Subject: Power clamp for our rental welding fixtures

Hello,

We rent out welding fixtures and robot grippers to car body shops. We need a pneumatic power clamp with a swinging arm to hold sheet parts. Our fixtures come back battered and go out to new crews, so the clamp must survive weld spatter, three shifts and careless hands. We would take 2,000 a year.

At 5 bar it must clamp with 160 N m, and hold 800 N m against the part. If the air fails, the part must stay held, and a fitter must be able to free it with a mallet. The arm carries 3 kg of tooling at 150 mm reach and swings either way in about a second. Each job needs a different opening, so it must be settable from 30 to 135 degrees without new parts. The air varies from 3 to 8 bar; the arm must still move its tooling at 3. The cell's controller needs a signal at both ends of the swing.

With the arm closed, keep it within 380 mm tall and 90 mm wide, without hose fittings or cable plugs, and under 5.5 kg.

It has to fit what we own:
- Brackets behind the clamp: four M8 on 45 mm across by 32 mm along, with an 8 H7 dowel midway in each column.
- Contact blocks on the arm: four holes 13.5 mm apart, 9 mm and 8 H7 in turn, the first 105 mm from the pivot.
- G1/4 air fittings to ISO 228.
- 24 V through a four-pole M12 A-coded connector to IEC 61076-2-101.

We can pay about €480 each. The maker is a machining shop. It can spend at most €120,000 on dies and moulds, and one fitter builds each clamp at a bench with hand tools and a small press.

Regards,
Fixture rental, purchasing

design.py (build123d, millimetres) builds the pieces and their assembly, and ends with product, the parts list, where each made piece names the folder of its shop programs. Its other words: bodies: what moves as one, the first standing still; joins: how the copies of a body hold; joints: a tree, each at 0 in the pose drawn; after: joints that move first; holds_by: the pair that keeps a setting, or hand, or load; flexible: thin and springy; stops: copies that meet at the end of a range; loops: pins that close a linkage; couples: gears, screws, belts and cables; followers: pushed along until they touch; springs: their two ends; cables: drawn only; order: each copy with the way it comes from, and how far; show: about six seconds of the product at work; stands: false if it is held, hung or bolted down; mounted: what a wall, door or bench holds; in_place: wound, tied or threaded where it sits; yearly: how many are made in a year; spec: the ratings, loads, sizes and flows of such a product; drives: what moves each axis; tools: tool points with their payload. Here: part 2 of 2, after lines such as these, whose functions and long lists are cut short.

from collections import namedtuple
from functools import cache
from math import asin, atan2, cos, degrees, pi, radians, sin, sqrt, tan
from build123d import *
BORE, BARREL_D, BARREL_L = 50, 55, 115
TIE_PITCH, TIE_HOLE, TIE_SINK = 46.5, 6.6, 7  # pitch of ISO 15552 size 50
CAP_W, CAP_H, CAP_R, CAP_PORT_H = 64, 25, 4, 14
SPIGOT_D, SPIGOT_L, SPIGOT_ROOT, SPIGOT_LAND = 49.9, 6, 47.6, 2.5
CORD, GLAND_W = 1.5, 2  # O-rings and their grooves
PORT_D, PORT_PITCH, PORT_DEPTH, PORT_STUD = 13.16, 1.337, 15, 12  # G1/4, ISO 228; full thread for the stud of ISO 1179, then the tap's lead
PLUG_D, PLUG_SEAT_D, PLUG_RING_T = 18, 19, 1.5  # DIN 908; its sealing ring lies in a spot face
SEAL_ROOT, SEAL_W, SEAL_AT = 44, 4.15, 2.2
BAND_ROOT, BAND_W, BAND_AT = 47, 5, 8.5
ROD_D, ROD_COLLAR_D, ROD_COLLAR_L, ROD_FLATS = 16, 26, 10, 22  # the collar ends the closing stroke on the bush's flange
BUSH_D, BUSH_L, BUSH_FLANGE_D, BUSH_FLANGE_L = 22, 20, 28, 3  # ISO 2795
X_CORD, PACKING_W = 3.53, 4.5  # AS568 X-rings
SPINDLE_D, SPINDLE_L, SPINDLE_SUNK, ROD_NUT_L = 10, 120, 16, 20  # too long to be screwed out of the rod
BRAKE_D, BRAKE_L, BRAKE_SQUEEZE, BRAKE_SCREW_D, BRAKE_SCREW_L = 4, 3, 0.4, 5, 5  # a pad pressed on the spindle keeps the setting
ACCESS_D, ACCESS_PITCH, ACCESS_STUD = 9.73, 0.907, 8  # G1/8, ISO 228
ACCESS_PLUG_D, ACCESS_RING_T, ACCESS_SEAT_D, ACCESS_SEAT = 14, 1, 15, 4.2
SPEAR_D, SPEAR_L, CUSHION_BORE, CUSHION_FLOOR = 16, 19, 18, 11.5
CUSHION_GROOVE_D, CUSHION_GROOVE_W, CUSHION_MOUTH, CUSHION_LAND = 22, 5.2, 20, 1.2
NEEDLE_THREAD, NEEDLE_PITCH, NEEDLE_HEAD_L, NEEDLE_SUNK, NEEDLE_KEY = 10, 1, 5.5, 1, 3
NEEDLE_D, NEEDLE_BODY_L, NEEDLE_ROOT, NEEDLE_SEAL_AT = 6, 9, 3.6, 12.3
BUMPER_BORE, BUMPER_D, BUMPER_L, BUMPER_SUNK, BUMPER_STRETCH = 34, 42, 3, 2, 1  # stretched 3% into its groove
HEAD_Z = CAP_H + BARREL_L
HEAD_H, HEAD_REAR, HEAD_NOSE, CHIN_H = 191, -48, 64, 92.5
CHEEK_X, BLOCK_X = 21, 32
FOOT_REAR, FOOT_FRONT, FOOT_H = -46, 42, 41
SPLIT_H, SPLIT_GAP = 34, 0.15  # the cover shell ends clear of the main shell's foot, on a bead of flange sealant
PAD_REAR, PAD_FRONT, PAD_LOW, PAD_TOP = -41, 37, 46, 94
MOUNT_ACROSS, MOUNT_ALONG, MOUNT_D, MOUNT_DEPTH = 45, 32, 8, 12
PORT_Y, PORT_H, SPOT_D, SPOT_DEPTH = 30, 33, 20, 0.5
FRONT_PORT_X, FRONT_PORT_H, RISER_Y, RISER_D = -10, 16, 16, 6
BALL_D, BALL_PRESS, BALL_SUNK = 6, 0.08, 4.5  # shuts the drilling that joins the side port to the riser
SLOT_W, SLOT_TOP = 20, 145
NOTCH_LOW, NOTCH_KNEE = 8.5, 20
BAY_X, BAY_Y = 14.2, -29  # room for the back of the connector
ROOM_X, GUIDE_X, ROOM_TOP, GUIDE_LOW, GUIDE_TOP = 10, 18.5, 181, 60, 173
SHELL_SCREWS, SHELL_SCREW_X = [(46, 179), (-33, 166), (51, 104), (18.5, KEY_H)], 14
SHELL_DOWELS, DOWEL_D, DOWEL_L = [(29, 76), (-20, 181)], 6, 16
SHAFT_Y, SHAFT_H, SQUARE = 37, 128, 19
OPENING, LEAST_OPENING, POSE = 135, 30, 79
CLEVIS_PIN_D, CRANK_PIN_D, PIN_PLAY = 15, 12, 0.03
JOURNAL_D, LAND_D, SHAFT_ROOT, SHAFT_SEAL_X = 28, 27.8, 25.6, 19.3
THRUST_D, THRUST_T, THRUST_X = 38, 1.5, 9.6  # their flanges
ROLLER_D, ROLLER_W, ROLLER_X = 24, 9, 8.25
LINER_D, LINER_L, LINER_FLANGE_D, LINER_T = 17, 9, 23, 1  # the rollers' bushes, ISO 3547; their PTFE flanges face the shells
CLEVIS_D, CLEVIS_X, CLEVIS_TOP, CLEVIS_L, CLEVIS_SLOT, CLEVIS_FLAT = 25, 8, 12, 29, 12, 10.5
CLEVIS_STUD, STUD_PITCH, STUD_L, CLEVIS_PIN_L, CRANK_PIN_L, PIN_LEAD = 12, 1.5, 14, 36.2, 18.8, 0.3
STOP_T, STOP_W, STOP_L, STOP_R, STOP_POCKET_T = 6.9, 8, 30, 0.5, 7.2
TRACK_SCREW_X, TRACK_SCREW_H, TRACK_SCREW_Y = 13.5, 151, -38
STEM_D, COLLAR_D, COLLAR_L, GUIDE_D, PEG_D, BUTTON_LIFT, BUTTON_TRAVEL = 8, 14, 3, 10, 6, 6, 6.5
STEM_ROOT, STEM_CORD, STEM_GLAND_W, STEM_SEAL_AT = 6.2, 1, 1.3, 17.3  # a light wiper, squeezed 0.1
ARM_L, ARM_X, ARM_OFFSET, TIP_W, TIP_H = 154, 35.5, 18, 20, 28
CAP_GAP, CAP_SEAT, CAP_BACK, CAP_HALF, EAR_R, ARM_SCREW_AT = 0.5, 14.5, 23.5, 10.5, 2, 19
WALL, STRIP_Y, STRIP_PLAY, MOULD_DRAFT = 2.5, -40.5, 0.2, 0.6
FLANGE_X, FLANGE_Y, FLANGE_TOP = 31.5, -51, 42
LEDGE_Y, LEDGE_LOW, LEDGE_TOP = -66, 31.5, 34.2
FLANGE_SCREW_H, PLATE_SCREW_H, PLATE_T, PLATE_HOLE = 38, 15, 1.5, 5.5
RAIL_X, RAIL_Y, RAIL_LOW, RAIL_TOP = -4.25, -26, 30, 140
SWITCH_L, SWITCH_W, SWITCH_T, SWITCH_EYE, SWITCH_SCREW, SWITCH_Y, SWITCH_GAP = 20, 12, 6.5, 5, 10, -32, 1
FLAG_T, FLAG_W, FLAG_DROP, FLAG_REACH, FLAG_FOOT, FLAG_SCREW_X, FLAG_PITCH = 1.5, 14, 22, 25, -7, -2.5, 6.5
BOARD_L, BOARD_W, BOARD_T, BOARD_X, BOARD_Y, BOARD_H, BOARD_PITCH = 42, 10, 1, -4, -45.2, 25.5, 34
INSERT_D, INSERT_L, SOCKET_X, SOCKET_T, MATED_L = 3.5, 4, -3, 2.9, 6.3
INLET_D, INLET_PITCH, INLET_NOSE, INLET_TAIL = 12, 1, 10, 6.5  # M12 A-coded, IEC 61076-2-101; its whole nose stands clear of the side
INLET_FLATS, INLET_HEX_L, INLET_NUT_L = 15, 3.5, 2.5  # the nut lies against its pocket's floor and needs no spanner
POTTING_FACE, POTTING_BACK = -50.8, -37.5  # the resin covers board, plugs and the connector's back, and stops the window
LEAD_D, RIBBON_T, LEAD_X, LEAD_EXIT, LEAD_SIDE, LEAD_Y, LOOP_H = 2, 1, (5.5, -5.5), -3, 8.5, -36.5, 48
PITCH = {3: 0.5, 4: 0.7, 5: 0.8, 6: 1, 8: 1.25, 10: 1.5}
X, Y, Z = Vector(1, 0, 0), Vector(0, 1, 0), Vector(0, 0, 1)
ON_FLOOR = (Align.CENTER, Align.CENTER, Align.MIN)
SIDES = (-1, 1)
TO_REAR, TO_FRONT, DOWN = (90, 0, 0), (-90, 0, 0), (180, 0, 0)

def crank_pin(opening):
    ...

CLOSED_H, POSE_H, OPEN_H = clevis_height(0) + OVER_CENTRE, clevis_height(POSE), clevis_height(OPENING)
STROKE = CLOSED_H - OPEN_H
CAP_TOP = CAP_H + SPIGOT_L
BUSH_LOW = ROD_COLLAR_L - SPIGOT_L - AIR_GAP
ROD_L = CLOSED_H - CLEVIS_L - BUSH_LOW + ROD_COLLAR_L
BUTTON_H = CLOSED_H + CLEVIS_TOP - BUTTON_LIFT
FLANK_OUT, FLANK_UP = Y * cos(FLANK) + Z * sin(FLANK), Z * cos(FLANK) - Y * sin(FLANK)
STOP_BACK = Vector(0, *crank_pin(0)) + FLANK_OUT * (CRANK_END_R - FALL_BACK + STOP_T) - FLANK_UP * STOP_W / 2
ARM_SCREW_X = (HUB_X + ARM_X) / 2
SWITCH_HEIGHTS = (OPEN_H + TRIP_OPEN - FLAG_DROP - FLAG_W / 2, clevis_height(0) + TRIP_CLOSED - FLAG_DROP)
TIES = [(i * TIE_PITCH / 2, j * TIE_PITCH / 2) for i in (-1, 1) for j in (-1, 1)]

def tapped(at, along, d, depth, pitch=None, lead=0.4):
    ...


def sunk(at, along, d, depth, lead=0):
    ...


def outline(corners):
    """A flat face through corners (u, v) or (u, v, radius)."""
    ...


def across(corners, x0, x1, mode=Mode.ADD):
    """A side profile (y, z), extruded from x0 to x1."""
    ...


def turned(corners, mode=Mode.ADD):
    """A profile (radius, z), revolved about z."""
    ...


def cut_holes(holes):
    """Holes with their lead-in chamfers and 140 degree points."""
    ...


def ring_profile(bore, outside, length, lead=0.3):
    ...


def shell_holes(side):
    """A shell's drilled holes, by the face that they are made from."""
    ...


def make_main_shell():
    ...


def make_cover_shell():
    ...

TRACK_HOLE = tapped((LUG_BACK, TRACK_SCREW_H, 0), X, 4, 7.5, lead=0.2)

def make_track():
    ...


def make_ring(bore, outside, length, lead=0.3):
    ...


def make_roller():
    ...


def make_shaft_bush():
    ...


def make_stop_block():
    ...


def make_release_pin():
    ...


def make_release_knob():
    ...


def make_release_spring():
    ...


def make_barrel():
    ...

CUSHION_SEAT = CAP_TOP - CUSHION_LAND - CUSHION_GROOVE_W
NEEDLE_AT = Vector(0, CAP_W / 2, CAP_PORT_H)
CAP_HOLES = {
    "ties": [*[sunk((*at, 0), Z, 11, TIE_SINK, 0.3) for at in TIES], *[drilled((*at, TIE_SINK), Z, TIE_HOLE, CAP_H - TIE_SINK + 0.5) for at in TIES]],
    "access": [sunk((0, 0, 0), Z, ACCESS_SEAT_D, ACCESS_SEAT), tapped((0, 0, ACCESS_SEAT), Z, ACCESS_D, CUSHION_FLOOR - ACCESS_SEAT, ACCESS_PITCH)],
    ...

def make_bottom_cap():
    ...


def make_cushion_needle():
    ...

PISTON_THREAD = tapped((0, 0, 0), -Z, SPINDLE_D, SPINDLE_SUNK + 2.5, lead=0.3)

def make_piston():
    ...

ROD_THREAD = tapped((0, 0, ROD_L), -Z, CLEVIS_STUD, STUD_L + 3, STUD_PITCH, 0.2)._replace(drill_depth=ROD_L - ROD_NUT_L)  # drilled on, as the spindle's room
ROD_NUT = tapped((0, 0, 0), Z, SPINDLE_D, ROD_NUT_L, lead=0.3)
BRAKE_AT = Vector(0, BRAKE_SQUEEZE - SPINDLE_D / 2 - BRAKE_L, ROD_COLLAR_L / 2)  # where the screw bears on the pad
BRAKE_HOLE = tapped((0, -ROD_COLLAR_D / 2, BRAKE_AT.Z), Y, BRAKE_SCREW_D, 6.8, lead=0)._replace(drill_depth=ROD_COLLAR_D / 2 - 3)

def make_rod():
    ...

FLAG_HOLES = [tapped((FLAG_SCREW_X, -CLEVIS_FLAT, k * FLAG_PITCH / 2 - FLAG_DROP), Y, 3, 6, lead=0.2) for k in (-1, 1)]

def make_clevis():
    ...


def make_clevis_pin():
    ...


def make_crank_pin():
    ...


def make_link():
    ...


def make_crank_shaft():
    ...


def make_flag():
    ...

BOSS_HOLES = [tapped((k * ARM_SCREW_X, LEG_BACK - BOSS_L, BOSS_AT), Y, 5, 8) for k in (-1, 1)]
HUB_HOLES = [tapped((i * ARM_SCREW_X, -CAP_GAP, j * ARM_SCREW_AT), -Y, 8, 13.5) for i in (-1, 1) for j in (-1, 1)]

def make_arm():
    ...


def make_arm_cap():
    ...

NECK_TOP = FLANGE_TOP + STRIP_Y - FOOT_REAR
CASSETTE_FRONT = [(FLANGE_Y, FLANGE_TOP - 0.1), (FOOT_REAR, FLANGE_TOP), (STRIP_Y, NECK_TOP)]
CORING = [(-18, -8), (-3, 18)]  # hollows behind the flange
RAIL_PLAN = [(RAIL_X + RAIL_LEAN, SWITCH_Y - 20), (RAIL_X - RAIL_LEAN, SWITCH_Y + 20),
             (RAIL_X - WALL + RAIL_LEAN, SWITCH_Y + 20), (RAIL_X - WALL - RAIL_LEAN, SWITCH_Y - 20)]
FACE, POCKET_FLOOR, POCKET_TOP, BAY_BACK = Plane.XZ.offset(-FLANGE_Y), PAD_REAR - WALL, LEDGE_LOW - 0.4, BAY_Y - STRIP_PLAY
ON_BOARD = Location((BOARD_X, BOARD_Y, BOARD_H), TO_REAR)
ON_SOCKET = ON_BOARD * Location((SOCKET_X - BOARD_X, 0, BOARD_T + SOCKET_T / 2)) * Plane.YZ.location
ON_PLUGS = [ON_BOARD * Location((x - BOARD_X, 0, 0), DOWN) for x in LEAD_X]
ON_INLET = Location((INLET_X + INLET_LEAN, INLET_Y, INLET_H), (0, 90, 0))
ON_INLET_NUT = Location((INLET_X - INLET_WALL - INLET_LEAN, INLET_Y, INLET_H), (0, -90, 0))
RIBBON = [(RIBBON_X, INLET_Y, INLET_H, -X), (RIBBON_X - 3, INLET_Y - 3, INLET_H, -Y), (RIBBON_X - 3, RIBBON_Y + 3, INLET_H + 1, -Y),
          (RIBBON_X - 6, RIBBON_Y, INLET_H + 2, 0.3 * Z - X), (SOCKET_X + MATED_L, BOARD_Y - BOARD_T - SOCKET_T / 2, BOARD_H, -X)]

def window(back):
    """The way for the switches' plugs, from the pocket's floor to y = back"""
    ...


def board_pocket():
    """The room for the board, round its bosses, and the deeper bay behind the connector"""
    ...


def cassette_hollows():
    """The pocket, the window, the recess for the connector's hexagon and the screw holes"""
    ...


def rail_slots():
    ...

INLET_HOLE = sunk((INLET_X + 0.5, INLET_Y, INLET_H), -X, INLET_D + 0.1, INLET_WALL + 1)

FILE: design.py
def cassette_moulding():
    back, half = STRIP_Y + WALL, SLOT_W / 2 - STRIP_PLAY
    with BuildPart() as strip:
        with BuildSketch(Plane.XZ.offset(-FOOT_REAR + 1)):
            SlotCenterPoint((0, SLOT_TOP / 2), (0, SLOT_TOP - SLOT_W / 2), 2 * half)
        extrude(amount=-10, taper=MOULD_DRAFT)
        across([*CASSETTE_FRONT[1:], (STRIP_Y, SLOT_TOP), (back, SLOT_TOP), (back, NECK_TOP - 1), (FOOT_REAR, FLANGE_TOP - 3.5)], -SLOT_W, SLOT_W, Mode.INTERSECT)
    with BuildPart() as rail:
        across([(FOOT_REAR, RAIL_LOW), (RAIL_Y, RAIL_LOW + 0.3, 2), (RAIL_Y, RAIL_TOP - 0.3, 2), (back - 1, RAIL_TOP), (back - 1, NECK_TOP - 1), (FOOT_REAR, FLANGE_TOP - 2.5)],
               -SLOT_W, SLOT_W)
        extrude(outline(RAIL_PLAN), SLOT_TOP, mode=Mode.INTERSECT)
        extrude(rail_slots(), SLOT_W, both=True, mode=Mode.SUBTRACT)
    with BuildPart() as cassette:
        across([(FLANGE_Y, NOTCH_LOW), (FOOT_REAR - 0.1, NOTCH_LOW + 0.1), (PAD_REAR - 0.1, NOTCH_KNEE + 0.1, 10), (PAD_REAR - 0.1, SPLIT_H - 0.3), (FOOT_REAR, SPLIT_H - 0.2),
                *CASSETTE_FRONT[1::-1], (FLANGE_Y, LEDGE_TOP), (LEDGE_Y, LEDGE_TOP - 0.3, 0.6), (LEDGE_Y, LEDGE_LOW + 0.3, 0.6), (FLANGE_Y, LEDGE_LOW)], -BLOCK_X, BLOCK_X)
        plan = [(FLANGE_X - 0.3, LEDGE_Y - 1), (FLANGE_X, FLANGE_Y), (FLANGE_X - 0.2, PAD_REAR)]
        extrude(outline(plan + [(-x, y) for x, y in reversed(plan)]), SLOT_TOP, mode=Mode.INTERSECT)
        for x0, x1 in CORING:
            across([(FOOT_REAR, LEDGE_TOP + 0.4), (FLANGE_Y + WALL, LEDGE_TOP + 0.5, 0.8), (FLANGE_Y + WALL, FLANGE_TOP - 3.9, 0.8), (FOOT_REAR, FLANGE_TOP - 3.8)], x0, x1, Mode.SUBTRACT)
        left, right, low, high = BAY_X + 0.3, FLANGE_X - 0.3, NOTCH_LOW + 0.3, SPLIT_H - 0.4
        extrude(Plane.XZ.offset(-FOOT_REAR + 0.5) * outline([(left, low, 3.5), (right, low), (right, high), (left, high, 2)]), FOOT_REAR - 0.5 - BAY_BACK, taper=MOULD_DRAFT)
        add(strip.part)
        add(rail.part)
        add(cassette_hollows(), mode=Mode.SUBTRACT)
    return cassette.part


def make_cassette():
    with BuildPart() as cassette:
        add(cassette_moulding())
        cut_holes([INLET_HOLE])
    return cassette.part


PLATE = [(x, h - PLATE_SCREW_H, 1) for x, h in ((-FLANGE_X, LEDGE_LOW - 0.2), (FLANGE_X, LEDGE_LOW - 0.2), (FLANGE_X, NOTCH_LOW), (-FLANGE_X, NOTCH_LOW))]


def make_blanking_plate():
    with BuildPart() as plate:
        with BuildSketch():
            add(outline(PLATE))
            Circle(PLATE_HOLE / 2, mode=Mode.SUBTRACT)
        extrude(amount=PLATE_T)
    return plate.part


def make_board():
    with BuildPart() as board:
        with BuildSketch():
            Rectangle(BOARD_L, BOARD_W)
            with GridLocations(BOARD_PITCH, 0, 2, 1):
                Circle(2.7 / 2, mode=Mode.SUBTRACT)
        extrude(amount=BOARD_T)
    return board.part


# ---------------------------------------------------------------- bought parts

def key_socket(across_flats, top, depth):
    with BuildSketch(Plane.XY.offset(top)) as socket:
        RegularPolygon(across_flats / 2, 6, major_radius=False)
    extrude(socket.sketch, -depth, mode=Mode.SUBTRACT)


def shank(d, length):
    lead = min(0.6, 0.12 * d)
    return [(0, -length), (d / 2 - lead, -length), (d / 2, lead - length), (d / 2, 0)]


def make_socket_screw(d, length):
    head, key = {3: (5.5, 2.5), 4: (7, 3), 6: (10, 5), 8: (13, 6)}[d]  # ISO 4762
    with BuildPart() as screw:
        turned([*shank(d, length), (head / 2, 0), (head / 2, d, d / 8), (0, d)])
        key_socket(key, d, 0.55 * d)
    return screw.part


def make_button_screw(d, length):
    head, high, key = {2.5: (4.7, 1.5, 1.5), 3: (5.7, 1.65, 2), 5: (9.5, 2.75, 3)}[d]  # ISO 7380
    with BuildPart() as screw:
        turned([*shank(d, length), (head / 2, 0), (head / 2, 0.2 * high), (0.33 * head, high, high / 2), (0, high)])
        key_socket(key, high, 0.65 * high)
    return screw.part


def make_pin(d, length, lead=0.6):
    with BuildPart() as pin:
        Cylinder(d / 2, length, align=ON_FLOOR)
        chamfer(pin.edges().filter_by(GeomType.CIRCLE), lead)
    return pin.part


def make_spindle():
    with BuildPart() as spindle:
        turned([*shank(SPINDLE_D, SPINDLE_L), (0, 0)])
    return spindle.part


def make_set_screw(d, length):
    with BuildPart() as screw:
        turned([*shank(d, length), (0, 0)])  # ISO 4026
        key_socket(d / 2, 0, 0.4 * d)
    return screw.part


def make_ball():
    with BuildPart() as ball:
        Sphere(BALL_D / 2)
    return ball.part


def make_insert():
    with BuildPart() as insert:
        turned([(2.5 / 2, 0), (INSERT_D / 2, 0), (INSERT_D / 2, -INSERT_L), (2.5 / 2, -INSERT_L)])
    return insert.part


def make_o_ring(bore, cord=CORD):
    with BuildPart() as ring:
        Torus((bore + cord) / 2, cord / 2)
    return ring.part


def make_x_ring(bore):
    with BuildPart() as ring:
        with BuildSketch(Plane.XZ), Locations(((bore + X_CORD) / 2, 0)):
            Rectangle(0.75 * X_CORD, 0.75 * X_CORD)
            with GridLocations(0.6 * X_CORD, 0.6 * X_CORD, 2, 2):
                Circle(0.2 * X_CORD)
        revolve(axis=Axis.Z)
    return ring.part


def make_rod_bush():
    bore, outside, flange = ROD_D / 2 + 0.01, BUSH_D / 2, BUSH_FLANGE_D / 2
    with BuildPart() as bush:
        turned([(bore + 0.4, 0), (flange, 0), (flange, BUSH_FLANGE_L), (outside, BUSH_FLANGE_L), (outside, BUSH_L - 0.4),
                (outside - 0.4, BUSH_L), (bore, BUSH_L), (bore, 0.4)])
    return bush.part


def make_roller_bush():
    """From the flange's face inward."""
    bore, outside, flange = (CLEVIS_PIN_D + PIN_PLAY) / 2, LINER_D / 2, LINER_FLANGE_D / 2
    with BuildPart() as bush:
        turned([(bore + 0.6, 0), (flange, 0), (flange, LINER_T), (outside, LINER_T), (outside, LINER_L - 0.6), (outside - 0.2, LINER_L),
                (bore + 0.3, LINER_L), (bore, LINER_L - 0.3), (bore, 0.6)])
    return bush.part


def make_cushion_seal():
    """Its lip points toward the piston."""
    lip, outside, high = SPEAR_D / 2 - 0.2, CUSHION_GROOVE_D / 2 - 0.2, CUSHION_GROOVE_W - 0.3
    with BuildPart() as seal:
        turned([(lip + 0.7, 0), (outside, 0), (outside, high), (outside - 1, high), (outside - 1.4, high / 2), (lip + 0.8, high - 0.3), (lip, high - 0.7)])
    return seal.part


def make_wear_ring():
    with BuildPart() as ring:
        turned(ring_profile(BAND_ROOT, BORE - 0.1, BAND_W - 0.1, 0.2))
        with Locations((BORE / 2, 0, 0)):
            Box(6, 1.5, 3 * BAND_W, mode=Mode.SUBTRACT)
    return ring.part


SHIPPING_STUD = 7


def make_screw_plug(d, stud, collar, key):
    with BuildPart() as plug:
        turned([*shank(d, stud), (collar / 2, 0), (collar / 2, 3, 0.8), (0, 3)])  # DIN 908
        key_socket(key, 3, key + 1)
    return plug.part


def make_shipping_plug():
    with BuildPart() as plug:
        turned([*shank(PORT_D, SHIPPING_STUD), (8.75, 0), (8.75, 2, 0.6), (0, 2)])
        key_socket(7, 2, 7)
    return plug.part


SWITCH_THREAD = tapped((0, 0, -SWITCH_SCREW), X, 3, 4.5, lead=0.1)


def make_switch():
    with BuildPart() as switch:
        with Locations((SWITCH_T / 2, 0, SWITCH_EYE - SWITCH_L / 2)):
            Box(SWITCH_T, SWITCH_W - 0.2, SWITCH_L)
        fillet(switch.edges().filter_by(Axis.X), 1)
        cut_holes([SWITCH_THREAD, sunk((SWITCH_T, 0, 0), -X, 7, 0.1)])
    return switch.part


def make_connector(ways):
    with BuildPart() as connector:
        Box(ways + 2, SOCKET_T, MATED_L, align=ON_FLOOR)  # JST SH, socket and plug mated
    return connector.part


def make_panel_connector():
    r, tip = INLET_D / 2, INLET_HEX_L + INLET_NOSE
    with BuildPart() as connector:
        turned([*shank(INLET_D, INLET_TAIL)[:-1], (r, tip - 0.6), (r - 0.6, tip), (4.2, tip), (4.2, tip - 9), (0, tip - 9)])
        with BuildSketch():
            RegularPolygon(INLET_FLATS / 2, 6, major_radius=False)
        extrude(amount=INLET_HEX_L)
        with Locations((0, 0, tip - 9)):
            with PolarLocations(2.5, 4, 45):
                Cylinder(0.5, 7, align=ON_FLOOR)
            with Locations((-4.2, 0)):
                Cylinder(0.75, 8, align=ON_FLOOR)  # the A-coding's key
    return connector.part


def make_connector_nut():
    with BuildPart() as nut:
        with BuildSketch():
            RegularPolygon(INLET_FLATS / 2, 6, major_radius=False)
            Circle(INLET_D / 2, mode=Mode.SUBTRACT)
        extrude(amount=INLET_NUT_L)
    return nut.part


def make_potting():
    """The resin as it sets round the board; a pouring jig shuts the window from behind. The small parts share one hollow"""
    potted = [ON_BOARD * make_board(), ON_SOCKET * make_connector(4), *[place * make_connector(3) for place in ON_PLUGS],
              ON_INLET * make_panel_connector(), ON_INLET_NUT * make_connector_nut(),
              *[ON_BOARD * Location((k * BOARD_PITCH / 2, 0, BOARD_T)) * make_button_screw(2.5, 4) for k in SIDES]]
    with BuildPart() as resin:
        add(board_pocket())
        window(POTTING_BACK)
        split(bisect_by=Plane.XZ.offset(-POTTING_FACE), keep=Keep.BOTTOM)
        add(potted, mode=Mode.SUBTRACT)
        with Locations(ON_BOARD * Location((-8.3, 0, BOARD_T))):
            Box(11.5, 6, 2.6, align=ON_FLOOR, mode=Mode.SUBTRACT)
        with Locations(*ON_PLUGS):
            Cylinder(LEAD_D / 2, POTTING_BACK - BOARD_Y, align=ON_FLOOR, mode=Mode.SUBTRACT)
        with BuildLine() as ribbon:
            Spline([station[:3] for station in RIBBON], tangents=[station[3].normalized() for station in RIBBON])
        with BuildSketch(Plane(ribbon.line @ 0, z_dir=ribbon.line % 0)) as section:
            Circle(RIBBON_T)
        sweep(section.sketch, ribbon.line, mode=Mode.SUBTRACT)
    return resin.part.solids().sort_by(SortBy.VOLUME)[-1]


def threads(holes):
    return [{"male": False, "d": h.d, "pitch": h.pitch, "from": list(h.at), "to": list(h.at + h.along * h.depth)} for h in holes if h.kind == "tap"]


def male(d, pitch, z0, z1):
    return [{"male": True, "d": d, "pitch": pitch, "from": [0, 0, z0], "to": [0, 0, z1]}]


# ---------------------------------------------------------------- assembly

SHAFT_Z, CLEVIS_Z = HEAD_Z + SHAFT_H, HEAD_Z + POSE_H
CRANK_Y, CRANK_Z = crank_pin(POSE)[0], HEAD_Z + crank_pin(POSE)[1]
PISTON_Z = CLEVIS_Z - CLEVIS_L - ROD_L
head = Location((0, 0, HEAD_Z))
on_arm = Location((0, SHAFT_Y, SHAFT_Z), (POSE - 90, 0, 0))


def outward(side, x, y, z):
    return Location((side * x, y, z), (0, side * 90, 0))


if __name__ == "__main__":
    shaft_bush, roller, roller_bush, track, arm_cap = make_shaft_bush(), make_roller(), make_roller_bush(), make_track(), make_arm_cap()
    shell_screw, tie_bolt, arm_screw = make_socket_screw(6, 25), make_socket_screw(6, 150), make_socket_screw(8, 25)
    track_screw, flange_screw, flag_screw = make_socket_screw(4, 20), make_socket_screw(4, 12), make_socket_screw(3, 6)
    switch_screw, board_screw, dowel = make_button_screw(3, 6), make_button_screw(2.5, 4), make_pin(DOWEL_D, DOWEL_L)
    barrel_seal, shaft_seal, switch, lead_plug = make_o_ring(47.5), make_o_ring(25.5), make_switch(), make_connector(3)
    port_plug, shipping_plug, insert = make_screw_plug(PORT_D, PORT_STUD, PLUG_D, 6), make_shipping_plug(), make_insert()
    port_seal, on_access = make_ring(PORT_D, PLUG_D, PLUG_RING_T, 0.1), Location((0, 0, ACCESS_SEAT - ACCESS_RING_T), DOWN)
    on_ports = [Location((0, -CAP_W / 2, CAP_PORT_H), TO_REAR), head * Location((FRONT_PORT_X, FOOT_FRONT, FRONT_PORT_H), TO_FRONT)]
    on_clevis, on_button = Location((0, 0, CLEVIS_Z)), head * Location((0, 0, BUTTON_H))
    on_board, on_piston, on_needle = head * ON_BOARD, Location((0, 0, PISTON_Z)), Location(NEEDLE_AT - Y * NEEDLE_SUNK, TO_REAR)
    link_angle = degrees(atan2(CRANK_Z - CLEVIS_Z, CRANK_Y))

    assembly = Compound(children=[
        head * make_main_shell(),  # Main shell-1
        head * make_cover_shell(),  # Cover shell-1
        *[head * outward(1, SHELL_SCREW_X, *at) * shell_screw for at in SHELL_SCREWS],  # Shell screw
        *[head * outward(1, -DOWEL_L / 2, *at) * dowel for at in SHELL_DOWELS],  # Dowel
        head * Plane(STOP_BACK - FLANK_OUT * STOP_T / 2, FLANK_OUT, FLANK_UP).location * make_stop_block(),  # Stop block-1
        *[head * Plane.YZ.offset(s * TRACK_SCREW_X).location * track for s in SIDES],  # Track
        *[head * Location((s * TRACK_SCREW_X, TRACK_SCREW_Y, TRACK_SCREW_H), TO_REAR) * track_screw for s in SIDES],  # Track screw
        *[outward(s, THRUST_X, SHAFT_Y, SHAFT_Z) * shaft_bush for s in SIDES],  # Shaft bush
        head * Location((FRONT_PORT_X, FOOT_FRONT - BALL_SUNK, PORT_H)) * make_ball(),  # Sealing ball-1
        head * Location((0, 0, BUSH_LOW)) * make_rod_bush(),  # Rod bush-1
        head * Location((0, 0, BUSH_LOW + BUSH_L + PACKING_W / 2)) * make_x_ring(15.47),  # Rod seal-1
        on_button * make_release_pin(),  # Release pin-1
        head * Location((0, 0, HEAD_H)) * make_release_knob(),  # Release knob-1
        on_button * Location((0, 0, COLLAR_L)) * make_release_spring(),  # Release spring-1
        on_button * Location((0, 0, STEM_SEAL_AT)) * make_o_ring(6, STEM_CORD),  # Release seal-1
        Location((0, 0, CAP_H)) * make_barrel(),  # Barrel-1
        Location((0, 0, 0)) * make_bottom_cap(),  # Bottom cap-1
        *[Location((0, 0, z)) * barrel_seal for z in (CAP_H + SPIGOT_LAND + GLAND_W / 2, HEAD_Z - SPIGOT_LAND - GLAND_W / 2)],  # Barrel seal
        *[Location((*at, TIE_SINK), DOWN) * tie_bolt for at in TIES],  # Tie bolt
        Location((0, 0, CAP_TOP - BUMPER_SUNK)) * make_ring(BUMPER_BORE, BUMPER_D, BUMPER_L),  # Bumper-1
        Location((0, 0, CUSHION_SEAT)) * make_cushion_seal(),  # Cushion seal-1
        on_needle * make_cushion_needle(),  # Cushion needle-1
        on_needle * Location((0, 0, NEEDLE_SEAL_AT)) * make_o_ring(3.5),  # Needle seal-1
        on_access * make_screw_plug(ACCESS_D, ACCESS_STUD, ACCESS_PLUG_D, 5),  # Access plug-1
        on_access * Location((0, 0, -ACCESS_RING_T)) * make_ring(ACCESS_D, ACCESS_PLUG_D, ACCESS_RING_T, 0.1),  # Access seal-1
        *[place * port_plug for place in on_ports],  # Port plug
        *[place * Location((0, 0, -PLUG_RING_T)) * port_seal for place in on_ports],  # Port seal
        outward(-1, CAP_W / 2, 0, CAP_PORT_H) * shipping_plug,  # Shipping plug-1
        head * outward(-1, BLOCK_X - SPOT_DEPTH, PORT_Y, PORT_H) * shipping_plug,  # Shipping plug-2
        on_piston * make_piston(),  # Piston-1
        on_piston * Location((0, 0, -SEAL_AT - SEAL_W / 2)) * make_x_ring(44.04),  # Piston seal-1
        on_piston * Location((0, 0, 0.05 - BAND_AT - BAND_W)) * make_wear_ring(),  # Wear ring-1
        on_piston * Location((0, 0, -SPINDLE_SUNK), DOWN) * make_spindle(),  # Spindle-1
        on_piston * make_rod(),  # Rod-1
        on_piston * Location(BRAKE_AT, TO_FRONT) * make_pin(BRAKE_D, BRAKE_L, 0.2),  # Brake pad-1
        on_piston * Location(BRAKE_AT - Y * BRAKE_SCREW_L, TO_REAR) * make_set_screw(BRAKE_SCREW_D, BRAKE_SCREW_L),  # Brake screw-1
        on_clevis * make_clevis(),  # Clevis-1
        on_clevis * Location((0, -CLEVIS_FLAT, -FLAG_DROP)) * make_flag(),  # Flag-1
        *[on_clevis * Location(h.at - Y * FLAG_T, TO_REAR) * flag_screw for h in FLAG_HOLES],  # Flag screw
        outward(1, -CLEVIS_PIN_L / 2, 0, CLEVIS_Z) * make_clevis_pin(),  # Clevis pin-1
        *[outward(s, ROLLER_X + ROLLER_W + LINER_T, 0, CLEVIS_Z) * Rot(*DOWN) * roller_bush for s in SIDES],  # Roller bush
        *[outward(s, ROLLER_X, 0, CLEVIS_Z) * roller for s in SIDES],  # Roller
        Location((0, 0, CLEVIS_Z), (link_angle, 0, 0)) * Plane.YZ.location * make_link(),  # Link-1
        outward(1, -CRANK_PIN_L / 2, CRANK_Y, CRANK_Z) * make_crank_pin(),  # Crank pin-1
        Location((0, SHAFT_Y, SHAFT_Z), (POSE, 0, 0)) * make_crank_shaft(),  # Crank shaft-1
        *[outward(s, SHAFT_SEAL_X, SHAFT_Y, SHAFT_Z) * shaft_seal for s in SIDES],  # Shaft seal
        on_arm * make_arm(),  # Arm-1
        *[on_arm * Location((s * ARM_SCREW_X, 0, 0)) * arm_cap for s in SIDES],  # Arm cap
        *[on_arm * Location((h.at.X, CAP_SEAT, h.at.Z), TO_FRONT) * arm_screw for h in HUB_HOLES],  # Arm screw
        head * make_cassette(),  # Cassette-1
        *[head * Location((s * MOUNT_ACROSS / 2, FLANGE_Y, FLANGE_SCREW_H), TO_REAR) * flange_screw for s in SIDES],  # Flange screw
        *[head * Location((RAIL_X, SWITCH_Y, h), (0, 0, MOULD_DRAFT)) * switch for h in SWITCH_HEIGHTS],  # Proximity switch
        *[head * Location((RAIL_X - WALL, SWITCH_Y, h - SWITCH_SCREW), (0, 0, MOULD_DRAFT)) * Rot(0, -90, 0) * switch_screw for h in SWITCH_HEIGHTS],  # Switch screw
        on_board * make_board(),  # Board-1
        *[on_board * Location((s * BOARD_PITCH / 2, 0, BOARD_T)) * board_screw for s in SIDES],  # Board screw
        *[on_board * Location((s * BOARD_PITCH / 2, 0, 0)) * insert for s in SIDES],  # Board insert
        head * ON_SOCKET * make_connector(4),  # Supply socket-1
        *[head * place * lead_plug for place in ON_PLUGS],  # Lead connector
        head * ON_INLET * make_panel_connector(),  # Panel connector-1
        head * ON_INLET_NUT * make_connector_nut(),  # Connector nut-1
        head * make_potting(),  # Potting-1
        head * Location((0, FLANGE_Y, PLATE_SCREW_H), TO_REAR) * make_blanking_plate(),  # Blanking plate-1
        head * Location((0, FLANGE_Y - PLATE_T, PLATE_SCREW_H), TO_REAR) * make_button_screw(5, 20),  # Plate screw-1
    ])


def copies(name, count):
    return [f"{name}-{k + 1}" for k in range(count)]


def put(names, way, travel):
    return {"put": [names] if isinstance(names, str) else names, "from": list(way), "travel": travel}


def cable(d, stations):
    return {"d": d, "finish": "grey plastic", "through": [["frame", [x, y, HEAD_Z + h], list(way.normalized())] for x, y, h, way in stations]}


def lead(k, stations):
    """A switch's lead, from its foot to its plug."""
    return cable(LEAD_D, [(LEAD_EXIT, SWITCH_Y, SWITCH_HEIGHTS[k] + SWITCH_EYE - SWITCH_L, -Z), *stations,
                          (LEAD_X[k], POTTING_BACK, BOARD_H, -Y), (LEAD_X[k], BOARD_Y + MATED_L, BOARD_H, -Y)])


BEND = 3 * LEAD_D
LOOP_Y = LEAD_Y + 2 * BEND
SLACK_LOOP = [(2.8, -28.2, 23.4, X + 0.65 * Y), (LEAD_SIDE, LOOP_Y, 30.3, Z), (LEAD_SIDE, LOOP_Y, LOOP_H, Z), (LEAD_SIDE, LEAD_Y + BEND, LOOP_H + BEND, -Y),
              (LEAD_SIDE, LEAD_Y, LOOP_H, -Z), (7, POTTING_BACK + BEND, BOARD_H + BEND, -Z)]
BEHIND_RAIL = [(-LEAD_SIDE, y, h, -Z) for y, h in ((SWITCH_Y, 110), (RAIL_Y - 1.5, 98), (RAIL_Y - 1.5, SPLIT_H))]

PISTON_AREA = pi * BORE**2 / 4
WORK_POINT = list((on_arm * Location((0, -ARM_OFFSET, 150))).position)
WORK_WAY = [0, -sin(radians(POSE)), cos(radians(POSE))]
SHELL_FINISH, ARM_FINISH = "cast aluminium", "blackened steel"

product = {
    "name": "Pneumatic toggle-locking power clamp, bore 50",
    "yearly": 2000,
    "pieces": {
        "Main shell": {"folder": "main_shell", "material": "aluminium 6061-T6", "finish": SHELL_FINISH, "threads": threads(sum(shell_holes(-1).values(), []))},
        "Cover shell": {"folder": "cover_shell", "material": "aluminium 6061-T6", "finish": SHELL_FINISH, "threads": threads(sum(shell_holes(1).values(), []))},
        "Track": {"folder": "track", "material": "tool steel O1", "finish": "steel", "threads": threads([TRACK_HOLE])},
        "Shaft bush": {"folder": "shaft_bush", "material": "phosphor bronze", "finish": "bronze"},
        "Roller": {"folder": "roller", "material": "bearing steel 100Cr6", "finish": "steel"},
        "Stop block": {"folder": "stop_block", "material": "tool steel O1", "finish": "steel"},
        "Release pin": {"folder": "release_pin", "material": "free-cutting steel 11SMnPb30", "finish": "zinc steel"},
        "Release knob": {"folder": "release_knob", "material": "free-cutting steel 11SMnPb30", "finish": "#7d7b70 zinc steel"},
        "Release spring": {"folder": "release_spring", "material": "spring steel", "finish": "steel"},
        "Barrel": {"folder": "barrel", "material": "aluminium 6063-T6", "finish": "anodised aluminium"},

        "Bottom cap": {"folder": "bottom_cap", "material": "aluminium 6061-T6", "finish": "#8f8c78 anodised aluminium", "threads": threads(sum(CAP_HOLES.values(), []))},
        "Cushion needle": {"folder": "cushion_needle", "material": "brass C360", "finish": "brass", "threads": male(NEEDLE_THREAD, NEEDLE_PITCH, 0, NEEDLE_HEAD_L)},
        "Piston": {"folder": "piston", "material": "aluminium 6061-T6", "finish": "aluminium", "threads": threads([PISTON_THREAD])},
        "Rod": {"folder": "rod", "material": "steel C45", "finish": "chrome", "threads": threads([ROD_THREAD, ROD_NUT, BRAKE_HOLE])},
        "Clevis": {"folder": "clevis", "material": "alloy steel 42CrMo4", "finish": ARM_FINISH, "threads": male(CLEVIS_STUD, STUD_PITCH, -CLEVIS_L - 2 * STUD_PITCH, -CLEVIS_L - STUD_L)},
        "Flag": {"folder": "flag", "material": "steel DC01", "finish": "zinc steel"},
        "Link": {"folder": "link", "material": "case-hardening steel 16MnCr5", "finish": "steel"},
        "Clevis pin": {"folder": "clevis_pin", "material": "bearing steel 100Cr6", "finish": "steel"},
        "Crank pin": {"folder": "crank_pin", "material": "bearing steel 100Cr6", "finish": "steel"},
        # Hardened through and tempered: the shaft and the caps to 42 HRC, the arm to 32
        "Crank shaft": {"folder": "crank_shaft", "material": "alloy steel 42CrMo4", "finish": ARM_FINISH},
        "Arm": {"folder": "arm", "material": "alloy steel 42CrMo4", "finish": ARM_FINISH, "threads": threads(HUB_HOLES + BOSS_HOLES)},
        "Arm cap": {"folder": "arm_cap", "material": "alloy steel 42CrMo4", "finish": ARM_FINISH},
        "Cassette": {"folder": "cassette", "material": "PA6-GF30 V0", "finish": "#26272d plastic"},
        "Blanking plate": {"folder": "blanking_plate", "material": "aluminium 5052-H32", "finish": "#b0b09e anodised aluminium"},
        "Board": {"folder": "board", "material": "FR4", "finish": "green plastic"},
        # All screws go in with releasable thread locker, which the joins don't list; the arm screws are class 10.9 at 20 N m
        "Shell screw": {"bought": "ISO4762 M6x25"},
        "Tie bolt": {"bought": "ISO4762 M6x150"},
        "Arm screw": {"bought": "ISO4762 M8x25", "finish": "zinc steel"},
        "Track screw": {"bought": "ISO4762 M4x20", "finish": ARM_FINISH},
        "Flange screw": {"bought": "ISO4762 M4x12", "finish": "zinc steel"},
        "Flag screw": {"bought": "ISO4762 M3x6"},
        "Switch screw": {"bought": "ISO7380 M3x6"},
        "Plate screw": {"bought": "ISO7380 M5x20", "finish": "zinc steel"},
        "Board screw": {"bought": "ISO7380 M2.5x4"},
        "Board insert": {"bought": "INSERT M2.5x4"},
        "Dowel": {"bought": "ISO2338 6x16"},
        "Spindle": {"bought": "ROD M10x120"},  # DIN 976, class 8.8
        "Brake screw": {"bought": "ISO4026 M5x5"},
        "Brake pad": {"bought": "polyurethane thread brake pad 4 x 3, 95 Shore A", "material": "TPU", "finish": "black rubber", "grams": 0.05},
        "Sealing ball": {"bought": "BALL 6"},
        "Roller bush": {"bought": "flanged wrapped bush ISO 3547, 15 x 17 x 9, flange 23 by 1, steel backed, bronze and PTFE lined for grease, 250 MPa static",
                        "material": "sintered bronze", "finish": "bronze", "grams": 4.5},
        "Rod bush": {"bought": "flanged sintered bronze bush ISO 2795, bore 16, outside 22 s8, length 20, flange 28 by 3", "material": "sintered bronze", "finish": "bronze", "grams": 28},
        "Rod seal": {"bought": "X-ring seal AS568-208, 15.47 x 3.53, NBR 70", "material": "rubber NBR", "finish": "black rubber", "grams": 1},
        "Piston seal": {"bought": "X-ring seal AS568-224, 44.04 x 3.53, NBR 70", "material": "rubber NBR", "finish": "black rubber", "grams": 2},
        "Wear ring": {"bought": "split guide ring 50 x 47 x 4.9", "material": "acetal (POM)", "finish": "white plastic", "grams": 2, "flexible": True},
        "Barrel seal": {"bought": "ORING 47.5x1.5"},
        "Shaft seal": {"bought": "ORING 25.5x1.5"},
        "Needle seal": {"bought": "ORING 3.5x1.5"},
        "Cushion seal": {"bought": "pneumatic cushion seal with check function 16 x 22 x 5.2, NBR 90", "material": "rubber NBR", "finish": "black rubber", "grams": 0.8},
        "Release seal": {"bought": "ORING 6x1"},  # like the shaft seals, it keeps out spatter and holds no air
        "Bumper": {"bought": "polyurethane buffer ring 34 x 42 x 3, 90 Shore A", "material": "TPU", "finish": "black rubber", "grams": 1.7},
        "Port plug": {"bought": "hexagon socket screw plug DIN 908 G1/4", "material": "steel", "finish": "#77725f steel", "grams": 15, "threads": male(PORT_D, PORT_PITCH, 0, -PORT_STUD)},
        "Access plug": {"bought": "hexagon socket screw plug DIN 908 G1/8", "material": "steel", "finish": "#77725f steel", "grams": 7, "threads": male(ACCESS_D, ACCESS_PITCH, 0, -ACCESS_STUD)},
        "Port seal": {"bought": "captive polyamide sealing ring for G1/4, 18 x 1.5", "material": "PA6", "finish": "black plastic", "grams": 0.2},
        "Access seal": {"bought": "captive polyamide sealing ring for G1/8, 14 x 1", "material": "PA6", "finish": "black plastic", "grams": 0.1},
        "Shipping plug": {"bought": "threaded shipping plug G1/4", "material": "HDPE", "finish": "#27408f plastic", "grams": 1, "threads": male(PORT_D, PORT_PITCH, 0, -SHIPPING_STUD)},
        "Proximity switch": {"bought": "inductive proximity sensor 20 x 12 x 6.5, range 2 mm, 10-30 V DC, PNP, 150 mA, IP67", "material": "PBT-GF30", "finish": "yellow plastic", "grams": 4, "threads": threads([SWITCH_THREAD])},
        "Panel connector": {"bought": "M12 A-coded 4-pole male panel connector IEC 61076-2-101 with O-ring, IP67, 24 V DC power inlet and signals, 4 A", "material": "brass", "finish": "steel", "grams": 11,
                            "threads": male(INLET_D, INLET_PITCH, 0, -INLET_TAIL)},
        "Connector nut": {"bought": "panel nut M12 x 1, 15 across flats", "material": "brass", "finish": "steel", "grams": 1.7,
                          "threads": threads([tapped((0, 0, 0), Z, INLET_D, INLET_NUT_L, INLET_PITCH)])},
        "Potting": {"bought": "two-part polyurethane potting resin, UL 94 V-0", "material": "TPU", "finish": "black rubber", "grams": 10},
        "Supply socket": {"bought": "JST SH 4-way keyed side-entry socket SM04B-SRSS-TB with plug SHR-04V, 50 V 1 A", "material": "PA6", "finish": "white plastic", "grams": 0.2},
        "Lead connector": {"bought": "JST SH 3-way keyed socket BM03B-SRSS-TB with plug SHR-03V, 50 V 1 A", "material": "PA6", "finish": "white plastic", "grams": 0.2},
    },
    "bodies": {
        "frame": ["Main shell-1"],
        "rod": ["Rod-1", "Brake pad-1", "Brake screw-1", "Clevis-1", "Clevis pin-1", "Flag-1", *copies("Flag screw", 2)],
        "piston": ["Piston-1", "Piston seal-1", "Wear ring-1", "Spindle-1"],
        "link": ["Link-1"],
        "arm": ["Crank shaft-1", "Crank pin-1", "Arm-1", *copies("Shaft seal", 2), *copies("Arm cap", 2), *copies("Arm screw", 4)],
        "left roller": ["Roller-1", "Roller bush-1"],
        "right roller": ["Roller-2", "Roller bush-2"],
        "button": ["Release pin-1", "Release knob-1", "Release seal-1"],
    },
    "joins": [
        ["Shaft bush-1", "Main shell-1", "press"], ["Shaft bush-2", "Cover shell-1", "press"], ["Rod bush-1", "Main shell-1", "press"],
        ["Dowel-1", "Main shell-1", "press"], ["Dowel-2", "Main shell-1", "press"], ["Sealing ball-1", "Main shell-1", "press"],
        ["Roller bush-1", "Roller-1", "press"], ["Roller bush-2", "Roller-2", "press"],
        ["Clevis pin-1", "Clevis-1", "press"], ["Crank pin-1", "Crank shaft-1", "press"],
        ["Release knob-1", "Release pin-1", "press"],
        ["Bumper-1", "Bottom cap-1", "press"],
        ["Piston-1", "Spindle-1", "glue"], ["Rod-1", "Clevis-1", "glue"],  # screwed, with high-strength thread locker that also seals the rod's bore
        ["Potting-1", "Cassette-1", "glue"],
        ["Lead connector-1", "Board-1", "solder"], ["Lead connector-2", "Board-1", "solder"], ["Supply socket-1", "Board-1", "solder"],
        ["Board insert-1", "Cassette-1", "press"], ["Board insert-2", "Cassette-1", "press"],  # knurled, and melted in
    ],
    "joints": [
        {"name": "stroke", "type": "slide", "on": "frame", "moves": "rod", "at": [0, 0, PISTON_Z], "axis": [0, 0, 1], "range": [OPEN_H - POSE_H, CLOSED_H - POSE_H]},
        {"name": "link", "type": "hinge", "on": "rod", "moves": "link", "at": [0, 0, CLEVIS_Z], "axis": [1, 0, 0]},
        {"name": "arm", "type": "hinge", "on": "frame", "moves": "arm", "at": [0, SHAFT_Y, SHAFT_Z], "axis": [1, 0, 0], "range": [-POSE, OPENING - POSE]},
        {"name": "left roller", "type": "hinge", "on": "rod", "moves": "left roller", "at": [-TRACK_SCREW_X, 0, CLEVIS_Z], "axis": [1, 0, 0]},
        {"name": "right roller", "type": "hinge", "on": "rod", "moves": "right roller", "at": [TRACK_SCREW_X, 0, CLEVIS_Z], "axis": [1, 0, 0]},
        {"name": "setting", "type": "screw", "on": "rod", "moves": "piston", "at": [0, 0, PISTON_Z], "axis": [0, 0, -1], "pitch": PITCH[SPINDLE_D],
         "range": [0, 360 * STROKE / PITCH[SPINDLE_D]], "after": {"stroke": CLOSED_H - POSE_H}, "holds_by": ["Brake pad-1", "Spindle-1"]},
        {"name": "release", "type": "slide", "on": "frame", "moves": "button", "at": [0, 0, HEAD_Z + ROOM_TOP], "axis": [0, 0, 1], "range": [0, BUTTON_TRAVEL]},
    ],
    "loops": [{"between": ["link", "arm"], "at": [0, CRANK_Y, CRANK_Z], "axis": [1, 0, 0]}],
    # The rollers drive nothing: they idle, and only the link's side force presses them onto the tracks
    "couples": [{"follows": f"{side} roller", "drive": "stroke", "friction": True, "between": [f"Roller-{k}", f"Track-{k}"]} for k, side in ((1, "left"), (2, "right"))],
    "followers": [{"joint": "release", "between": ["Release pin-1", "Clevis-1"], "toward": -1}],
    "stops": [
        {"joint": "stroke", "at": CLOSED_H - POSE_H, "between": ["Rod-1", "Rod bush-1"]},
        {"joint": "arm", "at": -POSE, "between": ["Crank shaft-1", "Stop block-1"]},
        {"joint": "setting", "at": 0, "between": ["Piston-1", "Rod-1"]},
        {"joint": "stroke", "at": OPEN_H - POSE_H, "between": ["Piston-1", "Bumper-1"]},
        {"joint": "release", "at": 0, "between": ["Release knob-1", "Main shell-1"]},
    ],
    "springs": [{"copy": "Release spring-1", "from": ["button", [0, 0, HEAD_Z + BUTTON_H + COLLAR_L]], "to": ["frame", [0, 0, HEAD_Z + ROOM_TOP]]}],
    # Closing forces at 5 and 8 bar; opening, the rod takes a tenth off both
    "drives": [{"joint": "stroke", "by": ["Barrel-1", "Piston-1"], "rated": round(0.5 * PISTON_AREA), "peak": round(0.8 * PISTON_AREA), "speed": round(STROKE)}],
    # The work lies 150 mm from the shaft. Vented, the closed clamp stays locked past dead centre; an open arm may fall.
    "tools": [{"on": "Arm-1", "at": WORK_POINT, "payload_kg": 3}],
    # Air, 3 to 8 bar from the cell's 5/2 valve: the cap's ports close the arm, the head's ports open it; the cell's stop circuit dumps the air.
    # The cell's throttle fittings take the place of the two shipping plugs, which only keep dust out.
    # Rail: 24 V DC, 0.35 A at most, fused in the cell, through the M12 connector and a four-core ribbon to J1 (1 plus, 2 open, 3 minus, 4 closed).
    # Switch 1 (arm open): three-core lead to J2, with slack for its whole slot. Switch 2 (arm closed): three-core lead to J3, behind the rail.
    "cables": [lead(0, SLACK_LOOP), lead(1, BEHIND_RAIL), cable(RIBBON_T, RIBBON)],
    "order": [
        {"put": ["Main shell-1"]},
        put("Rod seal-1", -Z, 40), put("Rod bush-1", -Z, 40), put("Barrel seal-2", -Z, 15),
        put(["Shaft bush-1", "Track-1", "Stop block-1", *copies("Dowel", 2)], X, 60), put("Track screw-1", -Y, 40), put("Sealing ball-1", Y, 15),
        *[{"group": f"roller {k}", "steps": [{"put": [f"Roller-{k}"]}, put(f"Roller bush-{k}", X * s, 15)]} for k, s in enumerate(SIDES, 1)],
        {"group": "linkage", "steps": [
            {"put": ["Crank shaft-1"]}, put("Link-1", -Y, 50), put("Crank pin-1", X, 50), put("Clevis-1", -Z, 40), put("Clevis pin-1", X, 60),
            put("Flag-1", -Y, 30), put(copies("Flag screw", 2), -Y, 40), put("Shaft seal-1", -X, 25), put("Shaft seal-2", X, 25),
            put("@roller 1", -X, 20), put("@roller 2", X, 20)]},
        put("@linkage", X, 80),
        {"group": "button", "steps": [{"put": ["Release pin-1"]}, put("Release spring-1", Z, 35), put("Release seal-1", Z, 20), put("Release knob-1", Z, 15)]},
        put("@button", X, 50),
        {"group": "cover", "steps": [{"put": ["Cover shell-1"]}, put(["Shaft bush-2", "Track-2"], -X, 30), put("Track screw-2", -Y, 40)]},
        put("@cover", X, 50), put(copies("Shell screw", 4), X, 50),
        {"group": "piston", "steps": [
            {"put": ["Piston-1"]}, put("Piston seal-1", Z, 15), put("Wear ring-1", -Z, 35), put("Spindle-1", Z, 30), put("Rod-1", Z, 120),
            put("Brake pad-1", -Y, 20), put("Brake screw-1", -Y, 20)]},
        put("@piston", -Z, 90), put("Barrel-1", -Z, 130),
        {"group": "needle", "steps": [{"put": ["Cushion needle-1"]}, put("Needle seal-1", -Y, 15)]},
        *[{"group": name, "steps": [{"put": [f"{kind} plug-{k}"]}, put(f"{kind} seal-{k}", way, 15)]}
          for name, kind, k, way in (("access plug", "Access", 1, Z), ("rear plug", "Port", 1, Y), ("front plug", "Port", 2, -Y))],
        {"group": "cap", "steps": [
            {"put": ["Bottom cap-1"]}, put(["Cushion seal-1", "Bumper-1", "Barrel seal-1"], Z, 15), put("@needle", Y, 30), put("@access plug", -Z, 20)]},
        put("@cap", -Z, 30), put(copies("Tie bolt", 4), -Z, 170),
        put("@rear plug", -Y, 20), put("@front plug", Y, 20), put(copies("Shipping plug", 2), -X, 20),
        {"group": "board", "steps": [{"put": ["Board-1"]}, put(copies("Lead connector", 2), Y, 15), put("Supply socket-1", -Y, 15)]},
        {"group": "cassette", "steps": [
            {"put": ["Cassette-1"]}, {"put": copies("Proximity switch", 2), "path": [[4, 0, 0], [0, 25, 0]]}, put(copies("Switch screw", 2), -X, 25),
            put("Connector nut-1", -Y, 30), put("Panel connector-1", X, 20),
            put(copies("Board insert", 2), -Y, 30), put("@board", -Y, 35), put(copies("Board screw", 2), -Y, 30),
            {"put": ["Potting-1"], "in_place": "poured"}]},
        put("@cassette", -Y, 40), put([*copies("Flange screw", 2), "Blanking plate-1"], -Y, 35), put("Plate screw-1", -Y, 40),
        {"put": ["Arm-1"], "path": [[15 * c for c in WORK_WAY], [0, 0, 110]]},
        put(copies("Arm cap", 2), -Vector(WORK_WAY), 40), put(copies("Arm screw", 4), -Vector(WORK_WAY), 45),
    ],
    "show": [
        {"move": {"stroke": OPEN_H - POSE_H}, "seconds": 0.8},
        {"move": {"stroke": CLOSED_H - POSE_H}, "seconds": 1.8},
        {"move": {"stroke": CLOSED_H - POSE_H}, "seconds": 1},
        {"move": {"stroke": OPEN_H - POSE_H}, "seconds": 1.6},
        {"move": {"stroke": 0}, "seconds": 0.8},
    ],
    "stands": False,
    "mounted": ["Main shell-1", "Cover shell-1"],
    "spec": {
        "grams": 4770,
        "volts": 24,
        "mates": [["Main shell-1", "G1/4"], ["Bottom cap-1", "G1/4"], ["Panel connector-1", "M12x1"]],
        "loads": [{"in": "Barrel-1", "bar": 8}, {"joint": "arm", "newton_metres": 800}, {"on": "Arm-1", "newtons": 1070, "way": WORK_WAY, "at": WORK_POINT}],
        "work": [{"drive": "stroke", "by": "fluid", "out": "arm", "travel": OPENING, "newtons": 160000, "rated": round(0.5 * PISTON_AREA)}],
        "flows": [
            {"of": "air", "bar": 8, "in": [PORT_DEPTH - CAP_W / 2, 0, CAP_PORT_H], "out": [0, 15, CAP_TOP + 3], "bore": 4},
            {"of": "air", "bar": 8, "in": [PORT_DEPTH - BLOCK_X, PORT_Y, HEAD_Z + PORT_H], "out": [0, -15, HEAD_Z - SPIGOT_L - 5], "bore": 4},
        ],
    },
}
